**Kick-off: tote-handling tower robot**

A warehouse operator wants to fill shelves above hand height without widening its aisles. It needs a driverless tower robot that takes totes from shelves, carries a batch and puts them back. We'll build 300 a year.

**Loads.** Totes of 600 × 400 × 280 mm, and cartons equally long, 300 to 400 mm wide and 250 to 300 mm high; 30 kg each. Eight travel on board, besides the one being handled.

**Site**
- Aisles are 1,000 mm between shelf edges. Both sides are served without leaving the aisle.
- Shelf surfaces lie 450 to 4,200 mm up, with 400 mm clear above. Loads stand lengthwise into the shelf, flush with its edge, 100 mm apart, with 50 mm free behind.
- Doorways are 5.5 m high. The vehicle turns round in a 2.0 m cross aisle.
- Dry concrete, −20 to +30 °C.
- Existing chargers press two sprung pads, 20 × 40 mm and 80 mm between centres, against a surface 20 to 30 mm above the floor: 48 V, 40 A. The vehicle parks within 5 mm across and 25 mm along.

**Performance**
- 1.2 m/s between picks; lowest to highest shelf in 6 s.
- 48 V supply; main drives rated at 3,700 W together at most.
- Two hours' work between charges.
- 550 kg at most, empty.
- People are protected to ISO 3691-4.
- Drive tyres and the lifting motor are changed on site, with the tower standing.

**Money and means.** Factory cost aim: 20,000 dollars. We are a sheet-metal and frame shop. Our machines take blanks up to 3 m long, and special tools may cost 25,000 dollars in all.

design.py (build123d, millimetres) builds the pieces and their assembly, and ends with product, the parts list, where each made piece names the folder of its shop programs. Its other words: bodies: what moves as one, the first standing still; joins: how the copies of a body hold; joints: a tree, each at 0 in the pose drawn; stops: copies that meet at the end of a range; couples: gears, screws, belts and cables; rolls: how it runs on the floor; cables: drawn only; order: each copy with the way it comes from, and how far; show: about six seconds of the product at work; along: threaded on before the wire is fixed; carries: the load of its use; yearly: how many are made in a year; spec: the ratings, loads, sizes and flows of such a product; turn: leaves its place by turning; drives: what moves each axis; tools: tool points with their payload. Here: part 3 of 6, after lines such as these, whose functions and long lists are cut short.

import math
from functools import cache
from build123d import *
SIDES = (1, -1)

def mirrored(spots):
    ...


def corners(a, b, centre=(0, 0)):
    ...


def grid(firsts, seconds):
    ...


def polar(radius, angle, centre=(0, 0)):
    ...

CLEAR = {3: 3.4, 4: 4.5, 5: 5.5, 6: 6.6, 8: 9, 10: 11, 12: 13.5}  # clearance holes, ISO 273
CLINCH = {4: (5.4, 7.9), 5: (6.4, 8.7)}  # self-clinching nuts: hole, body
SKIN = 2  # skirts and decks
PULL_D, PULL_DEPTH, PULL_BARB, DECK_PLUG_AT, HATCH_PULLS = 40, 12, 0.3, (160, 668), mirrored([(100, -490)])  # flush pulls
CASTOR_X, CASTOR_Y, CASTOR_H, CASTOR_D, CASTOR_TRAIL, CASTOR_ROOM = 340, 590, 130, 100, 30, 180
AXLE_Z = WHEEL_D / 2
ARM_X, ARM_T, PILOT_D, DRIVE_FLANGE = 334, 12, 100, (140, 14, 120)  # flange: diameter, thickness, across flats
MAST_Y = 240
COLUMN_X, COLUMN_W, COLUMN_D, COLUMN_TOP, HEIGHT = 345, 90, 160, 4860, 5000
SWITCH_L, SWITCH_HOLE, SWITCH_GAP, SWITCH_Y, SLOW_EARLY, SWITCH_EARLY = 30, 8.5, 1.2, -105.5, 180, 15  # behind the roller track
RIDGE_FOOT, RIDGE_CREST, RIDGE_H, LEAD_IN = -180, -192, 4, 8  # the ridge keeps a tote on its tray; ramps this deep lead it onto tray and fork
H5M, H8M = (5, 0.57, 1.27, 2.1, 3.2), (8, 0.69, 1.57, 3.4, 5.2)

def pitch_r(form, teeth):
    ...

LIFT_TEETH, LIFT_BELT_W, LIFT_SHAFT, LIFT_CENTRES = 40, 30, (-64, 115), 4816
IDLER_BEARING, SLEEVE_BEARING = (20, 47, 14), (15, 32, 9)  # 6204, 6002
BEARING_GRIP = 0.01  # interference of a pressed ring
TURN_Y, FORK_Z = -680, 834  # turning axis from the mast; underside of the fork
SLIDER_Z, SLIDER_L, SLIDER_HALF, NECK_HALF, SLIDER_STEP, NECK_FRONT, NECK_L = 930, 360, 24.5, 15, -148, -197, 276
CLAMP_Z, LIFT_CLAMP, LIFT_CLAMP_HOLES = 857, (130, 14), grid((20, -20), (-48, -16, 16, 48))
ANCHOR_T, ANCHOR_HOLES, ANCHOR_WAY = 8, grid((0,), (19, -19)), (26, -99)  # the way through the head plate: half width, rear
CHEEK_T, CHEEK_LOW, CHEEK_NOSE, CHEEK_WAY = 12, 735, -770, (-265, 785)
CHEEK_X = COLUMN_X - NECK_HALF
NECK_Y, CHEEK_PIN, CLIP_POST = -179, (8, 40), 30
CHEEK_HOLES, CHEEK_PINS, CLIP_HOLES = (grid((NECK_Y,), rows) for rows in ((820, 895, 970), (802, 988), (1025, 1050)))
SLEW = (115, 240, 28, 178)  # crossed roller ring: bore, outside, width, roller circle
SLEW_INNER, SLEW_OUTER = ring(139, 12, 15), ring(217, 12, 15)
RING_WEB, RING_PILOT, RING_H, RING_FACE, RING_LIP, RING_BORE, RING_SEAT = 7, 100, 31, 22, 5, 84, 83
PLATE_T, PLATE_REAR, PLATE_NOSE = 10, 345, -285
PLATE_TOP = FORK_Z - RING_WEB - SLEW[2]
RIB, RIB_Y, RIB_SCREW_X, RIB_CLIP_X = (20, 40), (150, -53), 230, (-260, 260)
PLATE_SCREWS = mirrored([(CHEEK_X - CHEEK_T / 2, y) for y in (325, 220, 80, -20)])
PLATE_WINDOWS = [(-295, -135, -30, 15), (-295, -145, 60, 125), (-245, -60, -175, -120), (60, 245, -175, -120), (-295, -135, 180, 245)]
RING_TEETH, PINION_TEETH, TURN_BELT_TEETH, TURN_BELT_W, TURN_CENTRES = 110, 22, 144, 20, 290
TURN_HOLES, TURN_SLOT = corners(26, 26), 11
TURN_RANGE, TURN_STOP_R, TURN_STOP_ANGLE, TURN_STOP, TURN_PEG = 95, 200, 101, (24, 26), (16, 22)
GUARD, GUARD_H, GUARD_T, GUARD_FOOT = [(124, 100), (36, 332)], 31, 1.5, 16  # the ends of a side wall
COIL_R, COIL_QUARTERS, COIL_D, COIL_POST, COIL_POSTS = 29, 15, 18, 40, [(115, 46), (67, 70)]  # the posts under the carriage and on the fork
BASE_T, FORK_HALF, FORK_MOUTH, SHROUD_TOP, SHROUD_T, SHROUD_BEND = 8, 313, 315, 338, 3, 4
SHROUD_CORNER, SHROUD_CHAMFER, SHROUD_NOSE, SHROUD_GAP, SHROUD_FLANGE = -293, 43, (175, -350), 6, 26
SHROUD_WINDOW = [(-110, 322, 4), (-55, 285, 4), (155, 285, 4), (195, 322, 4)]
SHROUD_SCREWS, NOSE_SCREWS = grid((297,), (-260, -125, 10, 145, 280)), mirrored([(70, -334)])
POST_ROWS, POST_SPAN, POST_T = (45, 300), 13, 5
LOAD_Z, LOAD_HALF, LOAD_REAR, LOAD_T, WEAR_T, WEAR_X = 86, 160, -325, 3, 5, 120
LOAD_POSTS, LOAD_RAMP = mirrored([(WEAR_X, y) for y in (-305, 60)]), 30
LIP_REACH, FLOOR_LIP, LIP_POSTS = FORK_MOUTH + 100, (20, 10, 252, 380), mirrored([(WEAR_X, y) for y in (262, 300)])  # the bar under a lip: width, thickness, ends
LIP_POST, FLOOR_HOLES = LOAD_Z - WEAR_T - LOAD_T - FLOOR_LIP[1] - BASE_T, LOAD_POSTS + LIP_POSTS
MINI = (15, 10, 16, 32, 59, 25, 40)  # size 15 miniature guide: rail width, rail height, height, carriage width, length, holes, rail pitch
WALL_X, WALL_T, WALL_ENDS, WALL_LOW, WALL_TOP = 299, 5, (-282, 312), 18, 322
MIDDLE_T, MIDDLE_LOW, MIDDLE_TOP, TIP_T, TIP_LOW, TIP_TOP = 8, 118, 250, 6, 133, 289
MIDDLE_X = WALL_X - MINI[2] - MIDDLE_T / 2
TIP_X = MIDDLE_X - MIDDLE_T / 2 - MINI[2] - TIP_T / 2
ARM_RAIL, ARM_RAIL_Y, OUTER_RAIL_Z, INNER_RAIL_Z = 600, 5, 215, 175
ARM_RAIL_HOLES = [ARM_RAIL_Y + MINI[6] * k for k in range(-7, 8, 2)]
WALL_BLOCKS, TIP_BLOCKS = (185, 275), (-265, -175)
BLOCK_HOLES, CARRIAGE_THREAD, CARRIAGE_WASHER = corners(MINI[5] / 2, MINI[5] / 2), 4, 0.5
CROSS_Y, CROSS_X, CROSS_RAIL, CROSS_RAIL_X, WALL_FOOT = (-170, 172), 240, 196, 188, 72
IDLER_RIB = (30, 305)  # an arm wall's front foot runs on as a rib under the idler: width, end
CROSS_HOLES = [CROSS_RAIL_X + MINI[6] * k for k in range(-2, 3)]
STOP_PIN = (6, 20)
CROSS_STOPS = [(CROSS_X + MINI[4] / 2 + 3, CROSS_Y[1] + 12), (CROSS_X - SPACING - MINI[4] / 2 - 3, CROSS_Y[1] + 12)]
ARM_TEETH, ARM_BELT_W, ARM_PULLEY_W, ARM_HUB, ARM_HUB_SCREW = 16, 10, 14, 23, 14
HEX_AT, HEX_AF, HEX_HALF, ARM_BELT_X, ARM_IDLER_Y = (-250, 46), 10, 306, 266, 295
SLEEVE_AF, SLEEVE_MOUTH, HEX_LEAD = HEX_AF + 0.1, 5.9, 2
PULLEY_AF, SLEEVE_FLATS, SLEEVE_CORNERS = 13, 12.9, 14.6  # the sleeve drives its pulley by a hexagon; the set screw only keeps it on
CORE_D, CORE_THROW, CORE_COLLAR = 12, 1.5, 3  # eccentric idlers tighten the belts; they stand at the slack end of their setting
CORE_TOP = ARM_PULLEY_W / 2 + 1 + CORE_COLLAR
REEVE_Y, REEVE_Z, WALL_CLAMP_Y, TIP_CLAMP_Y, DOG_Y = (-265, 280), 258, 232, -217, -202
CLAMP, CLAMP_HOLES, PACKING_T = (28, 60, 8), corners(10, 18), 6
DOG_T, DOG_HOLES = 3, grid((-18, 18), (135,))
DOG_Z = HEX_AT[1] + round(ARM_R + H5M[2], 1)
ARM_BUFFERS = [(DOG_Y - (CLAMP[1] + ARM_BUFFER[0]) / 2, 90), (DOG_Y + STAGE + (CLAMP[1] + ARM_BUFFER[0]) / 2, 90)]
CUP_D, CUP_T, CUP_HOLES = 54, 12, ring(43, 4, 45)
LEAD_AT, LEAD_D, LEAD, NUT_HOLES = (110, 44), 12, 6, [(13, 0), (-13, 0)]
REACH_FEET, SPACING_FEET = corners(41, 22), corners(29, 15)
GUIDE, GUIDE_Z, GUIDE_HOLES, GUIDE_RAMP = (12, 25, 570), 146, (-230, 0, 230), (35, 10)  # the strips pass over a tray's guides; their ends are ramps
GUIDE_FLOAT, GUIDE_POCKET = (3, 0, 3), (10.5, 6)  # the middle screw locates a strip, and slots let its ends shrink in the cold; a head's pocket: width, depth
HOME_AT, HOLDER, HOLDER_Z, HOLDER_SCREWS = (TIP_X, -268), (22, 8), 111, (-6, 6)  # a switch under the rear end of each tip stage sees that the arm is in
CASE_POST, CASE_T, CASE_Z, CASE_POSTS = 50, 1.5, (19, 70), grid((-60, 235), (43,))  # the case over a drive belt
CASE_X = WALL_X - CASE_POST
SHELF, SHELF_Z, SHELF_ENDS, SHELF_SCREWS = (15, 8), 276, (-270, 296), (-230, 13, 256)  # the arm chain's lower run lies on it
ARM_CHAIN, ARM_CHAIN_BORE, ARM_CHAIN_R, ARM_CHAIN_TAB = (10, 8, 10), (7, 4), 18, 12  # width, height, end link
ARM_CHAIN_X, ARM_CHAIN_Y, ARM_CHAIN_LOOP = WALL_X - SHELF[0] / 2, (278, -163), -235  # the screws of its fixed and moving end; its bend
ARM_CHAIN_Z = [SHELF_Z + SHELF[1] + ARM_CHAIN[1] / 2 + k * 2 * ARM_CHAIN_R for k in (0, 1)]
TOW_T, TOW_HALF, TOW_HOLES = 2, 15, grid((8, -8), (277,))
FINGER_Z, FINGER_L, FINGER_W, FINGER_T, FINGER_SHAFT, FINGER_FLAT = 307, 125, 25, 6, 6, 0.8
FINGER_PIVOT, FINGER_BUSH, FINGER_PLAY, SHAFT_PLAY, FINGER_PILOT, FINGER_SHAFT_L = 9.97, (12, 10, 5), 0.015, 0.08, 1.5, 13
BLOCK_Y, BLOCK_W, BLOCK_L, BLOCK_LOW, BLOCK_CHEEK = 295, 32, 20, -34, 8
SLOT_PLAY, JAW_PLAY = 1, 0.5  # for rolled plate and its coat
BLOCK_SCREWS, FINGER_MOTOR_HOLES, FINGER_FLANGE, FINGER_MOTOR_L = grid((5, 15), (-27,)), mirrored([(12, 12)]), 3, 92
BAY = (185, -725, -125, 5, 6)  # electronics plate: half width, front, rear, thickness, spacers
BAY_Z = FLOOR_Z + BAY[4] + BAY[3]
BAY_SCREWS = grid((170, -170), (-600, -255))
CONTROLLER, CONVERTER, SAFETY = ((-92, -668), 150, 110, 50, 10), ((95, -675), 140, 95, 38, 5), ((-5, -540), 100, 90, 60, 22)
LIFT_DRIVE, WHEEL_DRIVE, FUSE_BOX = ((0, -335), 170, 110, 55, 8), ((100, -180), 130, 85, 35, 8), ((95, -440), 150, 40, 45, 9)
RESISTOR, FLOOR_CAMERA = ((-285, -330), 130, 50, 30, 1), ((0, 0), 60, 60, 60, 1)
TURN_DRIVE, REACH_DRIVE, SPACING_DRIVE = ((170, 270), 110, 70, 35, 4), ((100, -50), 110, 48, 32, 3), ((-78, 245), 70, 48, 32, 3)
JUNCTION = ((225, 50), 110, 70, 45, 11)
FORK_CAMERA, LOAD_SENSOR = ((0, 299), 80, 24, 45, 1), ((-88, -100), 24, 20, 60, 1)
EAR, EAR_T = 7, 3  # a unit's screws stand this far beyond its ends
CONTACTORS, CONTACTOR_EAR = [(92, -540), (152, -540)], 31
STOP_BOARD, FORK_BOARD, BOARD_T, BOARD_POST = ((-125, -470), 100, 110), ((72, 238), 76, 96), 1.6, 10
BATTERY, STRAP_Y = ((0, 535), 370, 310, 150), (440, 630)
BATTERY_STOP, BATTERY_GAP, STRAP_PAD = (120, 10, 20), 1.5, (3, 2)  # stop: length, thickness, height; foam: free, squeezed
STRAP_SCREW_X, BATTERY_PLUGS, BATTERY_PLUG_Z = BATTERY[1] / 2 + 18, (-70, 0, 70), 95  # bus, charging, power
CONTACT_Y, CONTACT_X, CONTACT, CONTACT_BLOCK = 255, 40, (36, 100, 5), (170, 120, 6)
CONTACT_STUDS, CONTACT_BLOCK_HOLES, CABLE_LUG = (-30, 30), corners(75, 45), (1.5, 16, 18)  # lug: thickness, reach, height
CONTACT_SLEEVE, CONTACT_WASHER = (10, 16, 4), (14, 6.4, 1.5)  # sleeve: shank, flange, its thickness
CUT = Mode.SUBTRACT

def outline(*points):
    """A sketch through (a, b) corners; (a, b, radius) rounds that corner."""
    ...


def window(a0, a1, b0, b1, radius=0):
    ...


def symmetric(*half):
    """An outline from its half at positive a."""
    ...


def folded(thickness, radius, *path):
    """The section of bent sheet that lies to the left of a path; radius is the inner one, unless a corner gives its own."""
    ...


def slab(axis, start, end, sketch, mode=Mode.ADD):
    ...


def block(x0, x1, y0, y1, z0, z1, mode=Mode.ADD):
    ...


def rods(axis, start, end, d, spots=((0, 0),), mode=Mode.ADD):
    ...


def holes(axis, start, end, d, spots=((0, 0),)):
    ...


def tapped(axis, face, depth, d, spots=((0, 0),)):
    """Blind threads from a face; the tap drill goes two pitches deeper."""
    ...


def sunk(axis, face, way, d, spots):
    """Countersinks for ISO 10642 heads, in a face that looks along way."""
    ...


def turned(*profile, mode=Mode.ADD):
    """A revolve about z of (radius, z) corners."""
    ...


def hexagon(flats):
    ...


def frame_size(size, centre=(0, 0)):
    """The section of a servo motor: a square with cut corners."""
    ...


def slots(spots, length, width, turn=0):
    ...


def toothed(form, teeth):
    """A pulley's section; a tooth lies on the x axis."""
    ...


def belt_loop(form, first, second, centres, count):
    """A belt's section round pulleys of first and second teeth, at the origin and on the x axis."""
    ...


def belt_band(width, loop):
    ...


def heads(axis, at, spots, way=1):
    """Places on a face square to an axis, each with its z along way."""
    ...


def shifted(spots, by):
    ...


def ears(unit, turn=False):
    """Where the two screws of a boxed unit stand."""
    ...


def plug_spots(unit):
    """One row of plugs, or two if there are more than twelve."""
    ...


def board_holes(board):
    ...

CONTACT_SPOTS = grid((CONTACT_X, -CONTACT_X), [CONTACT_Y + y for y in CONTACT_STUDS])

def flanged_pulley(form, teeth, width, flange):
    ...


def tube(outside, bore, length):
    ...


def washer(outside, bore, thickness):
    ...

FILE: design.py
def clamp_features(form, belt, width, length):
    """Outline, half width and depth of the belt's channel, the grooves' places and their size."""
    pitch, land, back, height, groove = form
    count = int((length - groove - 1) // pitch + 1) // 2 * 2
    return (window(-width / 2, width / 2, -length / 2, length / 2, 2), belt / 2 + 0.2, round(land + back, 2),
            [(0, pitch * (k - (count - 1) / 2)) for k in range(count)], (belt + groove, groove, height))


def belt_clamp(form, belt, width, length, thickness):
    """A toothed clamp whose legs lie on z = 0; the belt runs along y."""
    plan, half, depth, spots, groove = clamp_features(form, belt, width, length)
    slab("z", -thickness, 0, plan)
    block(-half, half, -length / 2, length / 2, -depth, 0, CUT)
    slab("z", -depth - groove[2], 0, slots(spots, *groove[:2]), CUT)


def make_lift_clamp():
    with BuildPart() as clamp:
        belt_clamp(H8M, LIFT_BELT_W, 2 * SLIDER_HALF, *LIFT_CLAMP)
        holes("z", -LIFT_CLAMP[1], 0, CLEAR[4], LIFT_CLAMP_HOLES)
    return clamp.part


def make_belt_anchor():
    """Both ends of a lift belt are clamped on it in plain view, outside the column; two screws through the slider's neck then draw it on."""
    with BuildPart() as anchor:
        slab("z", 0, ANCHOR_T, window(-SLIDER_HALF, SLIDER_HALF, -LIFT_CLAMP[0] / 2, LIFT_CLAMP[0] / 2, 2))
        holes("z", 0, ANCHOR_T, 4, LIFT_CLAMP_HOLES)
        holes("z", 0, ANCHOR_T, 8, ANCHOR_HOLES)
    return anchor.part


RIB_HOLES = grid([TURN_Y + y for y in RIB_Y], (PLATE_TOP - PLATE_T - 11, PLATE_TOP - PLATE_T - 29))


def make_cheek():
    t, seat, rear, knee = CHEEK_T / 2, PLATE_TOP - PLATE_T, -COLUMN_D - 4, TURN_Y + PLATE_REAR + 2
    top = CHEEK_PINS[-1][1] + 17
    with BuildPart() as cheek:
        slab("x", -t, t, outline((rear, CHEEK_LOW, 6), (rear, top, 6), (-215, top, 15), (knee, seat + 25, 15), (knee, seat), (CHEEK_NOSE, seat), (CHEEK_NOSE, CHEEK_LOW, 12)))
        holes("x", -t, t, CLEAR[10], CHEEK_HOLES)
        holes("x", -t, t, CHEEK_PIN[0], CHEEK_PINS)
        holes("x", -t, t, CLEAR[6], RIB_HOLES)
        holes("x", -t, t, 36, [CHEEK_WAY])  # cable way
        tapped("z", seat, -14, 6, [(0, TURN_Y + y) for _, y in PLATE_SCREWS[:4]])
    return cheek.part


def make_carriage_rib():
    end, (w, h) = CHEEK_X - CHEEK_T, RIB
    with BuildPart() as rib:
        block(-end, end, -w / 2, w / 2, -h, 0)
        for s in SIDES:
            tapped("x", s * end, -s * 15, 6, [(0, z - PLATE_TOP + PLATE_T) for _, z in RIB_HOLES[:2]])
        tapped("z", 0, -14, 6, mirrored([(RIB_SCREW_X, 0)]))
        tapped("z", -h, 10, 5, grid(RIB_CLIP_X, (0,)))
    return rib.part


TURN_STOPS = [polar(TURN_STOP_R, s * TURN_STOP_ANGLE - 90) for s in SIDES]
TURN_PIN = (0, -TURN_STOP_R)
GUARD_WAY = math.degrees(math.atan2(GUARD[1][1] - GUARD[0][1], GUARD[1][0] - GUARD[0][0]))
GUARD_FEET = mirrored([polar(GUARD_FOOT - 6, GUARD_WAY - 90, polar(along, GUARD_WAY, GUARD[0])) for along in (25, 215)])


def make_carriage_plate():
    """Its top is z = 0, on the turning axis."""
    with BuildPart() as plate:
        slab("z", -PLATE_T, 0, symmetric((CHEEK_X, PLATE_REAR, 4), (CHEEK_X, PLATE_NOSE, 215)))
        holes("z", -PLATE_T, 0, SLEW[3] + 14)
        holes("z", -PLATE_T, 0, 8, SLEW_OUTER + TURN_STOPS)
        holes("z", -PLATE_T, 0, CLEAR[6], PLATE_SCREWS + grid((RIB_SCREW_X, -RIB_SCREW_X), RIB_Y))
        holes("z", -PLATE_T, 0, SWITCH_HOLE, [TURN_PIN])
        holes("z", -PLATE_T, 0, 4, ears(TURN_DRIVE) + ears(JUNCTION) + GUARD_FEET)
        holes("z", -PLATE_T, 0, 5, COIL_POSTS[:1])
        for sides in PLATE_WINDOWS:
            slab("z", -PLATE_T, 0, window(*sides, 20), CUT)
        slab("z", -PLATE_T, 0, slots([(0, TURN_CENTRES)], 46, 40.5, 90), CUT)  # the gearmotor slides to tighten the belt
        slab("z", -PLATE_T, 0, slots(shifted(TURN_HOLES, (0, TURN_CENTRES)), TURN_SLOT, CLEAR[5], 90), CUT)
    return plate.part


def make_belt_guard():
    """Covers the turn belt and its pinion, and slides out toward the mast"""
    t, (front, rear), length, inset = GUARD_T, GUARD, math.dist(*GUARD) - 6, 5
    wall = Plane(front, x_dir=polar(1, GUARD_WAY - 90), z_dir=polar(-1, GUARD_WAY))
    with BuildPart() as guard:
        extrude(wall * folded(t, SKIN, (GUARD_FOOT, t), (0, t), (0, GUARD_H), (-inset, GUARD_H)), amount=length, dir=-wall.z_dir)
        mirror(about=Plane.YZ)
        start = polar(inset, GUARD_WAY + 90, front)
        end = polar(length, GUARD_WAY, start)
        slab("z", GUARD_H - t, GUARD_H, symmetric(start, end))
        slab("x", 3 - end[0], end[0] - 3, folded(t, SKIN, (rear[1], 1), (rear[1], GUARD_H), (end[1], GUARD_H)))
        holes("z", GUARD_H - t, GUARD_H, 2 * (RING_R + 7))
        holes("z", 0, t, CLEAR[4], GUARD_FEET)
    return guard.part

def make_turn_peg():
    """Hangs under the fork's base: it meets the stops, and the home switch senses its end."""
    with BuildPart() as peg:
        rods("z", 0, TURN_PEG[1], TURN_PEG[0])
        holes("z", 0, 15, 8)
    return peg.part


def make_slew_outer_ring():
    with BuildPart() as part:
        rods("z", 0, SLEW[2], SLEW[1])
        holes("z", 0, SLEW[2], SLEW[3] + 0.2)
        holes("z", 0, SLEW[2], CLEAR[8], SLEW_OUTER)
        holes("z", SLEW[2] - 8.6, SLEW[2], 14, SLEW_OUTER)
    return part.part


def make_slew_inner_ring():
    with BuildPart() as part:
        rods("z", 0, SLEW[2], SLEW[3])
        holes("z", 0, SLEW[2], SLEW[0])
        holes("z", 0, SLEW[2], 8, SLEW_INNER)
    return part.part


RING_R, RING_SPIGOT, RING_INSIDE = pitch_r(H8M, RING_TEETH) - H8M[1], SLEW[0] / 2 - 0.02, SLEW[1] / 2 + 3
TURN_LEAN = math.degrees(math.asin((pitch_r(H8M, RING_TEETH) - pitch_r(H8M, PINION_TEETH)) / TURN_CENTRES))


def make_turn_pulley():
    """A toothed cup over the slewing ring; the fork's base lies on z = 0"""
    spigot, pilot, inner, bore = RING_SPIGOT, RING_PILOT / 2 - 0.08, RING_INSIDE, RING_BORE / 2
    with BuildPart() as pulley:
        slab("z", -RING_H, RING_FACE - RING_H, Rot(0, 0, 180 - TURN_LEAN) * toothed(H8M, RING_TEETH))
        holes("z", -RING_H, RING_FACE - RING_H, 2 * inner)
        turned((bore, RING_LIP), (pilot - 0.5, RING_LIP), (pilot, RING_LIP - 0.5), (pilot, 0), (RING_R + 3, 0), (RING_R + 3, RING_FACE - RING_H), (inner, RING_FACE - RING_H), (inner, 1 - RING_WEB),
               (RING_SEAT, 1 - RING_WEB), (RING_SEAT, -RING_WEB), (spigot, -RING_WEB), (spigot, 0.5 - RING_WEB - RING_LIP), (spigot - 0.5, -RING_WEB - RING_LIP), (bore, -RING_WEB - RING_LIP))
        holes("z", -RING_WEB, 0, CLEAR[8], SLEW_INNER)
    return pulley.part


def make_turn_gearmotor():
    """Right-angle 30:1 gearbox with a braked 200 W servo; its flange is z = 0"""
    with BuildPart() as drive:
        slab("z", -62, 0, window(-31, 31, -31, 31, 4))
        rods("z", 0, 6, 40)
        rods("x", -70, -31, 56, [(0, -31)])
        slab("x", -175, -70, frame_size(60, (0, -31)))
        rods("x", -205, -175, 52, [(0, -31)])
        holes("z", -30, 6, 20.1)
        holes("z", -12, 0, 5, TURN_HOLES)
    return drive.part


def make_turn_output():
    with BuildPart() as shaft:
        turned((0, -29.9), (10, -29.9), (10, 12), (7, 12), (7, 37.5), (6.5, 38), (0, 38))
        block(4, 9, -2.5, 2.5, 15, 35)  # its key
    return shaft.part


def make_turn_pinion():
    with BuildPart() as pinion:
        flanged_pulley(H8M, PINION_TEETH, 26, 2)
        holes("z", -13, 13, 14)
        block(0, 9.3, -2.5, 2.5, -13, 13, CUT)
        holes("y", 0, 30, 5)  # for a set screw, between two teeth
    return pinion.part


def make_turn_belt():
    with BuildPart() as belt:
        belt_band(TURN_BELT_W, belt_loop(H8M, RING_TEETH, PINION_TEETH, TURN_CENTRES, TURN_BELT_TEETH))
    return belt.part


# ================================================================ Fork
CHAMFER_END = (FORK_HALF - SHROUD_CHAMFER, SHROUD_CORNER - SHROUD_CHAMFER)
SEAM = (FORK_HALF - SHROUD_CHAMFER / 2, SHROUD_CORNER - SHROUD_CHAMFER / 2)
SEAMS = [Pos(s * SEAM[0], SEAM[1]) * Rot(0, 0, 45 * s - 90) for s in SIDES]  # x points out of the shroud's cut corner
SHROUD_SPOTS = mirrored(SHROUD_SCREWS) + NOSE_SCREWS


def make_fork_base():
    t, back = BASE_T, SHROUD_T
    with BuildPart() as base:
        slab("z", 0, t, symmetric((FORK_HALF - back, FORK_MOUTH, 5), (FORK_HALF - back, SHROUD_CORNER, 5), (CHAMFER_END[0] - 1, CHAMFER_END[1] + back, 5), (SHROUD_NOSE[0], SHROUD_NOSE[1] + back, 5)))
        holes("z", 0, t, RING_PILOT)
        for s in SIDES:
            slab("z", 0, t, window(s * 165, s * 260, -125, 120, 25), CUT)  # saves weight
        holes("z", 0, t, CLEAR[8], SLEW_INNER + [TURN_PIN])
        sunk("z", t, 1, 8, [TURN_PIN])
        holes("z", 0, t, CLEAR[5], SHROUD_SPOTS)
        sunk("z", 0, -1, 5, SHROUD_SPOTS)
        holes("z", 0, t, STOP_PIN[0], mirrored(CROSS_STOPS))
        holes("z", 0, t, 5, FLOOR_HOLES + COIL_POSTS[1:] + shifted(REACH_FEET, (0, HEX_AT[0])))
        holes("z", 0, t, 4, shifted(SPACING_FEET, (0, LEAD_AT[0])) + ears(REACH_DRIVE, True) + ears(SPACING_DRIVE, True) + ears(FORK_CAMERA) + ears(LOAD_SENSOR))
        holes("z", 0, t, 3, mirrored(grid(CROSS_HOLES, CROSS_Y)) + shifted(board_holes(FORK_BOARD), FORK_BOARD[0]))
    return base.part


def post_holes(s, way):
    return [SEAMS[SIDES.index(s)] * place for place in heads("x", 0, grid((way * s * POST_SPAN,), POST_ROWS))]


def shroud_side():
    x, t, low, top = FORK_HALF, SHROUD_T, BASE_T, SHROUD_TOP
    slab("z", low + 3 * t, top - 3 * t, folded(t, SHROUD_BEND, polar(SHROUD_GAP / 2, 45, SEAM), (x, SHROUD_CORNER), (x, FORK_MOUTH)))
    slab("y", SHROUD_CORNER + 5, FORK_MOUTH, folded(t, SHROUD_BEND, (x - SHROUD_FLANGE, low), (x, low), (x, top), (x - SHROUD_FLANGE + 4, top)))
    slab("x", x - t, x, outline(*SHROUD_WINDOW), CUT)
    holes("z", low, low + t, CLINCH[5][0], SHROUD_SCREWS)
    with Locations(*post_holes(1, 1)):
        Cylinder(CLEAR[4] / 2, 3 * t, mode=CUT)


def make_right_shroud():
    with BuildPart() as shroud:
        shroud_side()
    return shroud.part


def make_left_shroud():
    with BuildPart() as shroud:
        shroud_side()
        mirror(about=Plane.YZ, mode=Mode.REPLACE)
    return shroud.part


def make_end_shroud():
    t, low, (x, y) = SHROUD_T, BASE_T, SHROUD_NOSE
    half = [SHROUD_NOSE, CHAMFER_END, polar(SHROUD_GAP / 2, 225, SEAM)]
    with BuildPart() as shroud:
        slab("z", low, SHROUD_TOP, folded(t, SHROUD_BEND, *[(-a, b) for a, b in half[::-1]], *half))
        block(8 - x, x - 8, y, y + t, low, low + 3 * t, CUT)
        slab("x", 11 - x, x - 11, folded(t, SHROUD_BEND, (y, low + 20), (y, low), (y + SHROUD_FLANGE, low)))
        holes("z", low, low + t, CLINCH[5][0], NOSE_SCREWS)
        with Locations(*post_holes(1, -1), *post_holes(-1, -1)):
            Cylinder(CLEAR[4] / 2, 3 * t, mode=CUT)
    return shroud.part


def make_shroud_post():
    with BuildPart() as post:
        slab("x", -SHROUD_T - POST_T, -SHROUD_T, window(-POST_SPAN - 8, POST_SPAN + 8, BASE_T + 8, SHROUD_TOP - 8, 3))
        holes("x", -SHROUD_T - POST_T, -SHROUD_T, 4, grid((POST_SPAN, -POST_SPAN), POST_ROWS))
    return post.part


def load_ramp(thickness, radius, rear, lift):
    """The section of a sheet whose top lies lift above the load floor, and which slopes down at the lips' ends."""
    top, slope = LOAD_Z - WEAR_T + lift, math.atan2(LEAD_IN, LOAD_RAMP)
    knee = LIP_REACH - LOAD_RAMP + lift * math.tan(slope / 2)
    return folded(thickness, radius, (LIP_REACH, top - (LIP_REACH - knee) * math.tan(slope)), (knee, top), (rear, top))


def make_load_floor():
    top = LOAD_Z - WEAR_T
    with BuildPart() as floor:
        slab("x", -LOAD_HALF, LOAD_HALF, load_ramp(LOAD_T, LOAD_T, LOAD_REAR, 0))
        inner, outer = WEAR_X - 15, WEAR_X + 15  # the lips
        slab("z", 0, top, symmetric((LOAD_HALF, LOAD_REAR, 8), (LOAD_HALF, FORK_MOUTH), (outer, FORK_MOUTH, 5), (outer, LIP_REACH), (inner, LIP_REACH), (inner, FORK_MOUTH, 5)), Mode.INTERSECT)
        holes("z", top - LOAD_T, top, CLEAR[5], FLOOR_HOLES)
        holes("z", top - LOAD_T, top, 14, [LOAD_SENSOR[0]])
    return floor.part


def make_floor_lip():
    """The bar that stiffens a lip of the load floor, from behind the fork's mouth to the ramp."""
    (w, t, rear, front), top = FLOOR_LIP, LOAD_Z - WEAR_T - LOAD_T
    with BuildPart() as lip:
        block(-w / 2, w / 2, rear, front, top - t, top)
        holes("z", top - t, top, CLEAR[5], [(0, y) for _, y in LIP_POSTS[:2]])
    return lip.part


def make_wear_strip():
    with BuildPart() as strip:
        slab("x", -15, 15, load_ramp(WEAR_T, 2 * LOAD_T, LOAD_REAR + 3, WEAR_T))
        spots = [(0, y) for _, y in LOAD_POSTS[:2] + LIP_POSTS[:2]]
        holes("z", LOAD_Z - WEAR_T, LOAD_Z, CLEAR[5], spots)
        sunk("z", LOAD_Z, 1, 5, spots)
    return strip.part


def make_standoff(flats, length, d, stud):
    with BuildPart() as post:
        slab("z", 0, length, hexagon(flats))
        rods("z", -stud, 0, d)
        holes("z", length - min(length - 2, 3 * d), length, d)
    return post.part


# ---- Arms
def guide_section(play):
    w, h = MINI[0] / 2 + play, MINI[1]
    return symmetric((w, -play), (w, 4.5), (w - 1.2, 5.8), (w - 1.2, 6.8), (w, 8), (w, h + play))


def make_guide_rail(length, count):
    with BuildPart() as rail:
        slab("x", -length / 2, length / 2, guide_section(0))
        spots = [(MINI[6] * (k - (count - 1) / 2), 0) for k in range(count)]
        holes("z", 0, MINI[1], 3.5, spots)
        holes("z", 5.5, MINI[1], 6, spots)
    return rail.part


def make_guide_carriage():
    h, w, length = MINI[2], MINI[3] / 2, MINI[4] / 2
    with BuildPart() as carriage:
        block(-22, 22, -w, w, 4, h)
        block(-length, length, 0.5 - w, w - 0.5, 4, h - 0.6)
        slab("x", -length, length, guide_section(0.1), CUT)
        holes("z", h - CARRIAGE_THREAD, h, 3, BLOCK_HOLES)
    return carriage.part


WALL_BLOCK_HOLES = [p for y in WALL_BLOCKS for p in shifted(BLOCK_HOLES, (y, OUTER_RAIL_Z))]
TIP_BLOCK_HOLES = [p for y in TIP_BLOCKS for p in shifted(BLOCK_HOLES, (y, INNER_RAIL_Z))]
CROSS_BLOCK_HOLES = [p for y in CROSS_Y for p in shifted(BLOCK_HOLES, (CROSS_X, y))]
WALL_CLAMP_HOLES, TIP_CLAMP_HOLES = ([(y + b, REEVE_Z + a) for a, b in CLAMP_HOLES] for y in (WALL_CLAMP_Y, TIP_CLAMP_Y))
IDLER_SCREW, REEVE_SCREWS = (ARM_IDLER_Y + CORE_THROW, HEX_AT[1]), (REEVE_Y[0] - CORE_THROW, REEVE_Y[1] + CORE_THROW)
TIP_END_HOLES = [(s * (BLOCK_Y + y), FINGER_Z + z) for s in SIDES for y, z in BLOCK_SCREWS]
SHELF_HOLES, TIP_TOW_HOLES = grid(SHELF_SCREWS, (SHELF_Z + SHELF[1] / 2,)), shifted(TOW_HOLES, (ARM_CHAIN_Y[1], 0))
HOLDER_HOLES = [(HOME_AT[1] + y, HOLDER_Z) for y in HOLDER_SCREWS]
FOOT_Z = BASE_T + MINI[2]


def arm_wall():
    x, out = WALL_X, WALL_X + WALL_T
    slab("x", x, out, window(*WALL_ENDS, WALL_LOW, WALL_TOP, 8))
    for y in CROSS_Y:  # feet, bent in over the cross guides
        block(x, out, y - WALL_FOOT / 2 - 6, y + WALL_FOOT / 2 + 6, WALL_LOW, FOOT_Z + 16, CUT)
        slab("y", y - WALL_FOOT / 2, y + WALL_FOOT / 2, folded(WALL_T, 6.5, (CROSS_X - 22, FOOT_Z), (out, FOOT_Z), (out, FOOT_Z + 30)))
    block(x, out, CROSS_Y[1] + WALL_FOOT / 2, WALL_ENDS[1], WALL_LOW, FOOT_Z + 16, CUT)
    slab("y", CROSS_Y[1], IDLER_RIB[1], folded(WALL_T, 6.5, (out - IDLER_RIB[0], FOOT_Z), (out, FOOT_Z), (out, FOOT_Z + 30)))  # holds the idler square against the belt's pull
    holes("z", FOOT_Z, FOOT_Z + WALL_T, CLEAR[3], CROSS_BLOCK_HOLES)
    holes("x", x, out, SLEEVE_BEARING[1] - 5, [HEX_AT])
    holes("x", x, out, LEAD_D + 2, [LEAD_AT])
    holes("x", x, out, CLEAR[4], shifted(CUP_HOLES, HEX_AT) + shifted(NUT_HOLES, LEAD_AT) + WALL_CLAMP_HOLES + SHELF_HOLES + HOLDER_HOLES)
    holes("x", x, out, CLEAR[3], WALL_BLOCK_HOLES)
    holes("x", x, out, 5, ARM_BUFFERS + CASE_POSTS + [IDLER_SCREW])


def make_right_arm_wall():
    with BuildPart() as wall:
        arm_wall()
    return wall.part


def make_left_arm_wall():
    with BuildPart() as wall:
        arm_wall()
        mirror(about=Plane.YZ, mode=Mode.REPLACE)
    return wall.part


def belt_case():
    """Keeps fingers from a drive belt; its notches drop over the shafts and the wall's feet."""
    t, x, (low, top), (rear, front) = CASE_T, CASE_X - CASE_T, CASE_Z, (WALL_ENDS[0], WALL_ENDS[1] + 2)
    slab("z", low, top - 6, folded(t, SKIN, (WALL_X - 6, front), (x, front), (x, rear), (WALL_X - 6, rear)))
    slab("y", rear + 6, front - 6, folded(t, SKIN, (MIDDLE_X - 1, top), (x, top), (x, low)))
    for y in CROSS_Y:
        slab("x", x, CASE_X, window(y - WALL_FOOT / 2 - 2, y + WALL_FOOT / 2 + 2, 0, FOOT_Z + WALL_T + 4, 3), CUT)
    for y, z in (HEX_AT, LEAD_AT):
        slab("x", x, CASE_X, window(y - 8, y + 8, 0, z + 8, 8), CUT)
    holes("x", x, CASE_X, CLEAR[5], CASE_POSTS)


def make_right_belt_case():
    with BuildPart() as case:
        belt_case()
    return case.part


def make_left_belt_case():
    with BuildPart() as case:
        belt_case()
        mirror(about=Plane.YZ, mode=Mode.REPLACE)
    return case.part


def make_middle_stage():
    """Passes over a tray's guides, as the tip stage does; only its rear end, which stays in the fork, reaches down to the dog."""
    t, rear, front, step = MIDDLE_T / 2, ARM_RAIL_Y - ARM_RAIL / 2, ARM_RAIL_Y + ARM_RAIL / 2, DOG_Y + CLAMP[1] / 2 + 5
    with BuildPart() as stage:
        slab("x", -t, t, outline((rear, MIDDLE_LOW, 5), (step, MIDDLE_LOW, 5), (step, TIP_LOW, 5), (front, TIP_LOW, 5), (front, MIDDLE_TOP, 5), (rear, MIDDLE_TOP, 5)))
        holes("x", -t, t, 3, grid(ARM_RAIL_HOLES, (OUTER_RAIL_Z, INNER_RAIL_Z)))
        holes("x", -t, t, 5, shifted(DOG_HOLES, (DOG_Y, 0)))
        tapped("z", MIDDLE_TOP, -13, 5, grid((0,), REEVE_SCREWS))
    return stage.part


def make_tip_stage():
    t, end = TIP_T / 2, BLOCK_Y + BLOCK_L
    with BuildPart() as stage:
        slab("x", -t, t, symmetric((BLOCK_Y + 5, TIP_LOW, 10), (BLOCK_Y + 5, 245, 10), (end, 265, 5), (end, TIP_TOP)))
        holes("x", -t, t, CLEAR[3], TIP_BLOCK_HOLES)
        holes("x", -t, t, CLEAR[4], TIP_CLAMP_HOLES)
        holes("x", -t, t, 4, TIP_END_HOLES + TIP_TOW_HOLES)
        holes("x", -t, t, 5, grid(GUIDE_HOLES, (GUIDE_Z,)))
    return stage.part


def make_chain_shelf():
    half, top = SHELF[0] / 2, SHELF_Z + SHELF[1]
    with BuildPart() as shelf:
        block(-half, half, *SHELF_ENDS, SHELF_Z, top)
        holes("x", -half, half, 4, SHELF_HOLES)
        holes("z", SHELF_Z, top, 3, [(0, ARM_CHAIN_Y[0])])
    return shelf.part


def make_switch_holder():
    """Reaches from the arm wall to its switch, which stands at the origin."""
    (w, t), reach = HOLDER, WALL_X - HOME_AT[0]
    with BuildPart() as holder:
        block(-9, reach, -w / 2, w / 2, -t / 2, t / 2)
        holes("z", -t / 2, t / 2, 8)  # M8 x 1
        tapped("x", reach, -10, 4, grid(HOLDER_SCREWS, (0,)))
    return holder.part


def make_chain_tow():
    """Reaches out from the tip stage, whose outer face is x = 0, and draws the arm chain."""
    lane, top = ARM_CHAIN_X - TIP_X - TIP_T / 2, ARM_CHAIN_Z[1] + ARM_CHAIN[1] / 2 + TOW_T
    with BuildPart() as tow:
        slab("y", -TOW_HALF, TOW_HALF, folded(TOW_T, TOW_T, (lane + 6, top), (0, top), (0, TOW_HOLES[0][1] - 8)))
        holes("x", 0, TOW_T, CLEAR[4], TOW_HOLES)
        holes("z", top - TOW_T, top, 3, [(lane, 0)])
    return tow.part


def make_arm_chain_end():
    """Its screw stands at the origin, and the chain leaves toward -y."""
    (w, h, length), (bore_w, bore_h), tab = ARM_CHAIN, ARM_CHAIN_BORE, ARM_CHAIN_TAB / 2
    floor = (h - bore_h) / 2
    with BuildPart() as link_end:
        block(-w / 2, w / 2, -tab, tab, 0, floor)
        block(-w / 2, w / 2, -tab - length, -tab, 0, h)
        block(-bore_w / 2, bore_w / 2, -tab - length, -tab, floor, h - floor, CUT)
        holes("z", 0, floor, CLEAR[3])
        sunk("z", floor, 1, 3, [(0, 0)])
    return link_end.part


def make_guide_strip():
    """Its back is z = 0; it runs along x."""
    t, w, length = GUIDE
    with BuildPart() as strip:
        slab("y", -w / 2, w / 2, symmetric((length / 2, 0), (length / 2, t - GUIDE_RAMP[1]), (length / 2 - GUIDE_RAMP[0], t)))
        for x, play in zip(GUIDE_HOLES, GUIDE_FLOAT):
            for width, floor in ((CLEAR[5], 0), (GUIDE_POCKET[0], t - GUIDE_POCKET[1])):
                if play:
                    slab("z", floor, t, slots([(x, 0)], width + play, width), CUT)
                else:
                    holes("z", floor, t, width, [(x, 0)])
    return strip.part


def make_belt_clamp():
    with BuildPart() as clamp:
        belt_clamp(H5M, ARM_BELT_W, *CLAMP)
        holes("z", -CLAMP[2], 0, 4, CLAMP_HOLES)
    return clamp.part


def make_clamp_packing():
    with BuildPart() as packing:
        slab("z", 0, PACKING_T, window(-CLAMP[0] / 2 - 2, CLAMP[0] / 2 + 2, -CLAMP[1] / 2, CLAMP[1] / 2, 3))
        holes("z", 0, PACKING_T, CLEAR[4], CLAMP_HOLES)
    return packing.part


def make_drive_dog():
    """Ties the middle stage to the drive belt, whose back is z = 0."""
    leg, top = MIDDLE_X + MIDDLE_T / 2 - ARM_BELT_X, DOG_HOLES[0][1] - DOG_Z + 12
    with BuildPart() as dog:
        slab("y", -CLAMP[1] / 2, CLAMP[1] / 2, folded(DOG_T, 3, (-CLAMP[0] / 2 - 1, 0), (leg + DOG_T, 0), (leg + DOG_T, top)))
        holes("z", 0, DOG_T, CLEAR[4], CLAMP_HOLES)
        holes("x", leg, leg + DOG_T, CLEAR[5], shifted(DOG_HOLES, (0, -DOG_Z)))
    return dog.part


def arm_belt(centres):
    """Open belt whose ends meet in a clamp; drawn closed"""
    belt_band(ARM_BELT_W, belt_loop(H5M, ARM_TEETH, ARM_TEETH, centres, 2 * centres // H5M[0] + ARM_TEETH))


def make_drive_belt():
    with BuildPart() as belt:
        arm_belt(ARM_IDLER_Y - HEX_AT[0])
    return belt.part


def make_reeving_belt():
    with BuildPart() as belt:
        arm_belt(REEVE_Y[1] - REEVE_Y[0])
    return belt.part


def make_arm_pulley():
    hub = WALL_X - SLEEVE_BEARING[2] - ARM_BELT_X
    with BuildPart() as pulley:
        flanged_pulley(H5M, ARM_TEETH, ARM_PULLEY_W, 1.5)
        rods("z", ARM_PULLEY_W / 2, hub - 5, ARM_HUB)
        rods("z", hub - 5, hub, 20)  # bears on the inner ring only
        slab("z", -ARM_PULLEY_W / 2, hub, hexagon(PULLEY_AF), CUT)
        holes("y", 0, ARM_HUB / 2, 4, [(0, ARM_HUB_SCREW)])
    return pulley.part


def make_arm_idler():
    with BuildPart() as idler:
        flanged_pulley(H5M, ARM_TEETH, ARM_PULLEY_W, 1.5)
        holes("z", -ARM_PULLEY_W / 2, ARM_PULLEY_W / 2, CORE_D + 0.1)
    return idler.part


def make_idler_core():
    with BuildPart() as core:
        rods("z", -ARM_PULLEY_W / 2 - 1, CORE_TOP, CORE_D)
        slab("z", CORE_TOP - CORE_COLLAR, CORE_TOP, hexagon(14))
        holes("z", -ARM_PULLEY_W, ARM_PULLEY_W, 5.1, [(CORE_THROW, 0)])
    return core.part


def make_drive_sleeve():
    """Slides on the hexagon shaft; its collar stands on z = 0."""
    r, length, seat, corner = (SLEEVE_BEARING[0] + BEARING_GRIP) / 2, WALL_X - ARM_BELT_X + ARM_PULLEY_W / 2, 0.5 - SLEEVE_BEARING[2], SLEEVE_CORNERS / 2
    with BuildPart() as sleeve:
        turned((0, -length), (corner - 0.3, -length), (corner, 0.3 - length), (corner, seat), (0, seat))
        slab("z", -length, seat, hexagon(SLEEVE_FLATS), Mode.INTERSECT)
        turned((0, seat), (corner, seat), (r, seat + 0.5), (r, 0), (9.5, 0), (9.5, 3), (0, 3))
        slab("z", -length, 3, hexagon(SLEEVE_AF), CUT)
        turned((0, -length), (SLEEVE_MOUTH, -length), (0, SLEEVE_MOUTH - length), mode=CUT)  # lead-in
    return sleeve.part


def make_bearing_cup():
    """Its open face, z = 0, lies on the arm wall."""
    r, seat, depth = CUP_D / 2, (SLEEVE_BEARING[1] - BEARING_GRIP) / 2, SLEEVE_BEARING[2]
    with BuildPart() as cup:
        turned((seat + 0.5, 0), (r - 0.5, 0), (r, -0.5), (r, 0.5 - CUP_T), (r - 0.5, -CUP_T), (seat - 2.5, -CUP_T), (seat - 2.5, -depth), (seat, -depth), (seat, -0.5))
        holes("z", -CUP_T, 0, 4, CUP_HOLES)
    return cup.part


def make_hexagon_shaft():
    with BuildPart() as shaft:
        slab("z", -HEX_HALF, HEX_HALF, hexagon(HEX_AF))
        r = HEX_AF / 2 + 1
        turned((0, -HEX_HALF), (r - HEX_LEAD, -HEX_HALF), (r, HEX_LEAD - HEX_HALF), (r, HEX_HALF - HEX_LEAD), (r - HEX_LEAD, HEX_HALF), (0, HEX_HALF), mode=Mode.INTERSECT)  # lead-ins
    return shaft.part


def right_angle_drive(size, height, way, length, feet, screw):
    """A servo on a right-angle gearbox with a hollow output along x; the motor lies toward way, the foot is z = 0."""
    h, foot = size / 2, feet[0][0] + 1.4 * screw
    slab("x", -h - 2, h + 2, window(-h, h, height - h, height + h, 4))
    slab("z", 0, 6, window(-foot, foot, -h, h, 3))
    block(-h, h, 2 - h, h - 2, 0, height)
    rods("y", way * h, way * (h + 25), size - 6, [(0, height)])
    slab("y", way * (h + 25), way * (length - 20), frame_size(size, (0, height)))
    rods("y", way * (length - 20), way * length, size - 8, [(0, height)])
    holes("x", -h - 2, h + 2, 22.1, [(0, height)])
    holes("z", 0, 6, CLEAR[screw], feet)


def make_reach_gearmotor():
    with BuildPart() as drive:
        right_angle_drive(60, HEX_AT[1] - BASE_T, 1, 165, REACH_FEET, 5)
    return drive.part


def make_spacing_gearmotor():
    with BuildPart() as drive:
        right_angle_drive(40, LEAD_AT[1] - BASE_T, 1, 135, SPACING_FEET, 4)
    return drive.part


def make_reach_output():
    with BuildPart() as hub:
        rods("z", -34, 44, 22)
        slab("z", -34, 44, hexagon(SLEEVE_AF), CUT)
        holes("y", 0, 11, 5, [(0, 39)])
    return hub.part


def make_spacing_output():
    with BuildPart() as hub:
        rods("z", -24, 34, 22)
        holes("z", -24, 34, LEAD_D)
        holes("y", 0, 11, 5, [(0, 29)])
    return hub.part


def make_lead_screw():
    with BuildPart() as screw:
        rods("z", -HEX_HALF, HEX_HALF, LEAD_D)
    return screw.part


def make_lead_nut():
    """Its flange lies on the arm wall at z = 0."""
    with BuildPart() as nut:
        turned((LEAD_D / 2 + 0.1, 0), (17, 0), (17, -7), (10, -7), (10, -18), (LEAD_D / 2 + 0.1, -18))
        block(-17, 17, -10, 10, -18, 0, Mode.INTERSECT)  # the drive belt's runs pass its flats
        holes("z", -7, 0, 4, NUT_HOLES)
    return nut.part


# ---- Fingers; their axis is z, which points away from the motor, and y is up
FINGER_SLOT = (FINGER_T + SLOT_PLAY, -FINGER_W / 2 - 0.5)  # width, floor


def block_outline():
    return symmetric((BLOCK_W / 2, BLOCK_LOW, 2), (BLOCK_W / 2, BLOCK_W / 2, 3))


def block_jaw():
    """Straddles the tip stage, which the screws draw against the side at +x."""
    r = (TIP_T + JAW_PLAY) / 2
    return Pos(-JAW_PLAY / 2, 0) * symmetric((r, BLOCK_LOW - 10), (r, TIP_TOP - FINGER_Z + r, r))


def make_finger_block():
    w = BLOCK_W / 2
    with BuildPart() as part:
        slab("z", 0, BLOCK_L, block_outline())
        slab("z", 0, BLOCK_L, block_jaw(), CUT)
        block(-w, w, FINGER_SLOT[1], w, BLOCK_CHEEK, BLOCK_CHEEK + FINGER_SLOT[0], CUT)
        holes("z", 0, BLOCK_L, FINGER_BUSH[0])
        holes("z", 0, BLOCK_CHEEK, 3, FINGER_MOTOR_HOLES)
        holes("x", -w, w, CLEAR[4], [(y, z) for z, y in BLOCK_SCREWS])
    return part.part


def make_finger_bush():
    return tube(*FINGER_BUSH)


def flatted(d, play):
    """The bore for a shaft with a flat."""
    with BuildSketch() as sketch:
        Circle(d / 2 + play)
        with Locations((0, d - FINGER_FLAT + play)):
            Rectangle(2 * d, d, mode=CUT)
    return sketch.sketch


def make_finger_pivot():
    """The motor's pilot and the end of its flat, against the finger, keep it in the block."""
    r, start = FINGER_PIVOT / 2, FINGER_PILOT + 0.3
    with BuildPart() as pivot:
        turned((0, start), (r - 0.4, start), (r, start + 0.4), (r, BLOCK_L - 0.4), (r - 0.4, BLOCK_L), (0, BLOCK_L))
        block(-r, r, r - FINGER_FLAT, r, BLOCK_CHEEK + SLOT_PLAY / 2, BLOCK_L, CUT)
        slab("z", start, BLOCK_L, flatted(FINGER_SHAFT, SHAFT_PLAY), CUT)
    return pivot.part


def make_finger(broached=True):
    w = FINGER_W / 2
    with BuildPart() as finger:
        slab("z", 0, FINGER_T, outline((w, -w, w), (w, FINGER_L, 5), (-w, FINGER_L, 5), (-w, -w, w)))
        if broached:
            slab("z", 0, FINGER_T, flatted(FINGER_PIVOT, FINGER_PLAY), CUT)
        else:
            holes("z", 0, FINGER_T, round(FINGER_PIVOT - 2 * FINGER_FLAT - 0.2, 1))
    return finger.part


def make_finger_motor():
    with BuildPart() as motor:
        turned((0, FINGER_PILOT), (FINGER_BUSH[0] / 2, FINGER_PILOT), (FINGER_BUSH[0] / 2, 0), (14, 0), (14, -38), (13.5, -38), (13.5, -78), (12, -78), (12, -FINGER_MOTOR_L), (0, -FINGER_MOTOR_L))
        slab("z", -FINGER_FLANGE, 0, symmetric((BLOCK_W / 2, -BLOCK_W / 2, 3), (BLOCK_W / 2, BLOCK_W / 2, 3)))
        holes("z", -10, FINGER_PILOT, FINGER_SHAFT + 0.1)
        holes("z", -FINGER_FLANGE, 0, CLEAR[3], FINGER_MOTOR_HOLES)
    return motor.part


def make_finger_shaft():
    with BuildPart() as shaft:
        rods("z", -9.9, FINGER_SHAFT_L, FINGER_SHAFT)
        block(-FINGER_SHAFT, FINGER_SHAFT, FINGER_SHAFT / 2 - FINGER_FLAT, FINGER_SHAFT, FINGER_PILOT, FINGER_SHAFT_L, CUT)
    return shaft.part


# ================================================================ Electrics
def make_unit(unit):
    """A boxed unit on a foot plate with two ears, with its plugs on top."""
    w, l, h, spots = unit[1] / 2, unit[2] / 2, unit[3], plug_spots(unit)
    half = 0.7 * (spots[0][0] + w)
    with BuildPart() as box:
        slab("z", 0, EAR_T, window(-w - 2 * EAR + 1, w + 2 * EAR - 1, -min(l, 15), min(l, 15), 3))
        slab("z", 0, h - 6, window(-w, w, -l, l, 3))
        for x, y in spots:
            block(x - half, x + half, y - 6, y + 6, h - 6, h)
        holes("z", 0, EAR_T, CLEAR[4], shifted(ears(unit), (-unit[0][0], -unit[0][1])))
    return box.part


def make_floor_camera():
    with BuildPart() as camera:
        add(make_unit(FLOOR_CAMERA))
        turned((0, 0), (20, 0), (20, -5), (12, -5), (10, -2), (0, -2))  # lens and ring light
    return camera.part


def make_fork_camera():
    with BuildPart() as camera:
        add(make_unit(FORK_CAMERA))
        holes("y", FORK_CAMERA[2] / 2 - 2, FORK_CAMERA[2] / 2, 16, grid((-26, 0, 26), (22,)))  # depth pair and code reader
    return camera.part


def make_contactor():
    with BuildPart() as contactor:
        slab("z", 0, EAR_T, slots([(0, 0)], 2 * CONTACTOR_EAR + 14, 24, 90))
        turned((0, 0), (24, 0), (24, 55, 4), (0, 55))
        rods("z", 55, 66, 8, [(0, 12), (0, -12)])
        holes("z", 0, EAR_T, CLEAR[4], [(0, CONTACTOR_EAR), (0, -CONTACTOR_EAR)])
    return contactor.part


BAY_UNITS = [*ears(CONTROLLER), *ears(CONVERTER), *ears(SAFETY), *ears(LIFT_DRIVE), *mirrored(ears(WHEEL_DRIVE)), *ears(FUSE_BOX), *[(x, y + s * CONTACTOR_EAR) for x, y in CONTACTORS for s in SIDES]]


def make_electronics_plate():
    low = BAY_Z - BAY[3]
    with BuildPart() as plate:
        slab("z", low, BAY_Z, window(-BAY[0], BAY[0], BAY[1], BAY[2], 8))
        holes("z", low, BAY_Z, CLEAR[5], BAY_SCREWS)
        holes("z", low, BAY_Z, 4, BAY_UNITS)
        holes("z", low, BAY_Z, 3, shifted(board_holes(STOP_BOARD), STOP_BOARD[0]))
    return plate.part


def circuit_board(board):
    slab("z", 0, BOARD_T, window(-board[1] / 2, board[1] / 2, -board[2] / 2, board[2] / 2))
    holes("z", 0, BOARD_T, 3.2, board_holes(board))


def make_stop_board():
    with BuildPart() as board:
        circuit_board(STOP_BOARD)
    return board.part

def make_fork_board():
    with BuildPart() as board:
        circuit_board(FORK_BOARD)
    return board.part


def make_battery():
    w, l, h = BATTERY[1] / 2, BATTERY[2] / 2, BATTERY[3]
    with BuildPart() as battery:
        slab("y", -l, l, window(-w, w, 0, h, 5))
        for x in BATTERY_PLUGS:
            block(x - 24, x + 24, -l - 12, -l, BATTERY_PLUG_Z - 12, BATTERY_PLUG_Z + 12)
        rods("z", h, h + 16, 28, [(DECK_PLUG_AT[0], DECK_PLUG_AT[1] - BATTERY[0][1])])  # isolator
        slab("y", -15, 15, folded(2, 8, (90, h), (80, h + 22), (-80, h + 22), (-90, h)))  # lifting strap
    return battery.part


def make_battery_stop():
    """Keeps the battery from sliding when the robot brakes."""
    length, thickness, height = BATTERY_STOP
    with BuildPart() as stop:
        slab("x", -length / 2, length / 2, window(-thickness / 2, thickness / 2, 0, height))
    return stop.part


def make_battery_strap():
    x, top = BATTERY[1] / 2 + SKIN + BATTERY_GAP, BATTERY[3] + STRAP_PAD[1] + SKIN
    with BuildPart() as strap:
        slab("y", -20, 20, folded(SKIN, SKIN, (x + 26, SKIN), (x, SKIN), (x, top), (-x, top), (-x, SKIN), (-x - 26, SKIN)))
        holes("z", 0, SKIN, CLEAR[5], mirrored([(STRAP_SCREW_X, 0)]))
    return strap.part


def make_strap_pad():
    """Stuck under a strap at z = 0, in its free thickness."""
    with BuildPart() as pad:
        block(10 - BATTERY[1] / 2, BATTERY[1] / 2 - 10, -15, 15, -STRAP_PAD[0], 0)
    return pad.part


def make_cable_lug():
    t, reach, height = CABLE_LUG
    with BuildPart() as lug:
        slab("z", 0, t, slots([(0, -reach / 2)], reach + 12, 12, 90))
        rods("z", 0, height, 7, [(0, -reach)])
        holes("z", 0, t, 6.4)
    return lug.part


def make_contact_block():
    w, l, t = CONTACT_BLOCK
    with BuildPart() as part:
        slab("z", -t, 0, window(-w / 2, w / 2, -l / 2, l / 2, 10))
        holes("z", -t, 0, CLEAR[5], CONTACT_BLOCK_HOLES)
        holes("z", -t, 0, CONTACT_SLEEVE[0] + 0.3, shifted(CONTACT_SPOTS, (0, -CONTACT_Y)))
    return part.part


def make_contact_sleeve():
    """Passes through the contact block, so that current and clamping force go from contact to lug through metal only; its flange lies on z = 0."""
    (shank, flange, t), low = CONTACT_SLEEVE, -CONTACT_BLOCK[2]
    with BuildPart() as sleeve:
        turned((CLEAR[6] / 2, low), (shank / 2 - 0.3, low), (shank / 2, low + 0.3), (shank / 2, 0), (flange / 2, 0), (flange / 2, t), (CLEAR[6] / 2, t))
    return sleeve.part


def make_charging_contact():
    w, l, t = CONTACT
    with BuildPart() as contact:
        slab("z", -t, 0, window(-w / 2, w / 2, -l / 2, l / 2, 8))
        holes("z", -t, 0, CLEAR[6], grid((0,), CONTACT_STUDS))
        sunk("z", -t, -1, 6, grid((0,), CONTACT_STUDS))
    return contact.part


# ================================================================ Standard fasteners
CAP = {3: (5.5, 2.5), 4: (7, 3), 5: (8.5, 4), 6: (10, 5), 8: (13, 6), 10: (16, 8), 12: (18, 10)}  # head, key
BUTTON = {3: (5.7, 1.65, 2), 4: (7.6, 2.2, 2.5), 5: (9.5, 2.75, 3), 6: (10.5, 3.3, 4), 8: (14, 4.4, 5)}  # head, height, key
NUT = {4: (7, 3.2, 5), 6: (10, 5.2, 7), 8: (13, 6.8, 9.2), 10: (16, 8.4, 11.4), 14: (21, 12.8, 16)}  # across flats, height, height with a nylon insert
WASHER = {3: (7, 3.2, CARRIAGE_WASHER), 14: (28, 15, 2.5)}  # outside, bore, thickness


@cache
def make_fastener(name):
    standard, size = name.split()
    d, length = (*[int(n) for n in size.lstrip("M").split("x")], 0)[:2]
    r = d / 2
    shank = [(0, -length), (r - d / 10, -length), (r, d / 10 - length)]
    with BuildPart() as part:
        if standard == "ISO4762":
            turned(*shank, (r, 0), (CAP[d][0] / 2, 0), (CAP[d][0] / 2, 0.9 * d), (CAP[d][0] / 2 - d / 10, d), (0, d))
            slab("z", 0.45 * d, d, hexagon(CAP[d][1]), CUT)
        elif standard == "ISO7380":
            head, height, key = BUTTON[d]
            turned(*shank, (r, 0), (head / 2, 0), (head / 2, 0.15 * height), (0.36 * head, 0.7 * height), (0.2 * head, height), (0, height))
            slab("z", 0.35 * height, height, hexagon(key), CUT)
        elif standard == "ISO10642":
            turned(*shank, (r, -0.62 * d), (1.12 * d, 0), (0, 0))
            slab("z", -0.4 * d, 0, hexagon(BUTTON[d][2]), CUT)
        elif standard == "ISO4017":
            turned(*shank, (r, 0), (0, 0))
            slab("z", 0, 0.66 * d, hexagon(NUT[d][0]))
        elif standard == "ISO4026":
            turned(*shank, (r, 0), (0, 0))
            slab("z", -0.4 * d, 0, hexagon(r), CUT)
        elif standard in ("ISO4032", "ISO4035", "ISO10511"):
            flats, height, locking = NUT[d]
            slab("z", 0, r if standard == "ISO4035" else height, hexagon(flats))
            if standard == "ISO10511":
                rods("z", height, locking, 0.92 * flats)
            holes("z", 0, locking, d)
        elif standard == "ISO7089":
            add(washer(*WASHER[d]))
        elif standard == "CLINCH":
            hole, body = CLINCH[d]
            turned((r, -0.9), (hole / 2, -0.9), (hole / 2, 0), (body / 2, 0), (body / 2, 2), (r, 2))
        else:  # ISO 2338 dowel pin
            turned((0, 0), (r - 0.4, 0), (r, 1), (r, length - 1), (r - 0.4, length), (0, length))
    return part.part


# ================================================================ Where the copies stand; the right side (+x) comes first
def on(frames, places):
    return [frame * place for frame in frames for place in places]


def sideways(at, spots, way=1):
    """Places on the faces x = +-at, with z outward (way 1) or inward (way -1)."""
    return [place for s in SIDES for place in heads("x", s * at, spots, s * way)]


def alike(at, spots):
    """Places on x = +-at, all with z along +x."""
    return [place for s in SIDES for place in heads("x", s * at, spots)]


def paired(x, y, z):
    """A place on each side, the left one turned half round."""
    return [Pos(s * x, y, z) * Rot(0, 0, 90 - 90 * s) for s in SIDES]


def upright(at, spots):
    """Places on the faces x = +-at, with z outward and y up."""
    return [place * Rot(0, 0, 90 - 90 * s) for s in SIDES for place in heads("x", s * at, spots, s)]


HOME, FLIP = [Pos()], Rot(180, 0, 0)
MAST = [Pos(0, MAST_Y)]
COLUMNS = [Pos(s * COLUMN_X, MAST_Y) for s in SIDES]
AXIS_Y = MAST_Y + TURN_Y
PLATE, FORK = [Pos(0, AXIS_Y, PLATE_TOP)], [Pos(0, AXIS_Y, FORK_Z)]
ENDS = [Rot(0, 0, 180), Pos()]  # front, rear
CASTORS = [Pos(x, y) for x, y in corners(CASTOR_X, CASTOR_Y)]
DRIVES = sideways(ARM_X, [(0, AXLE_Z)])
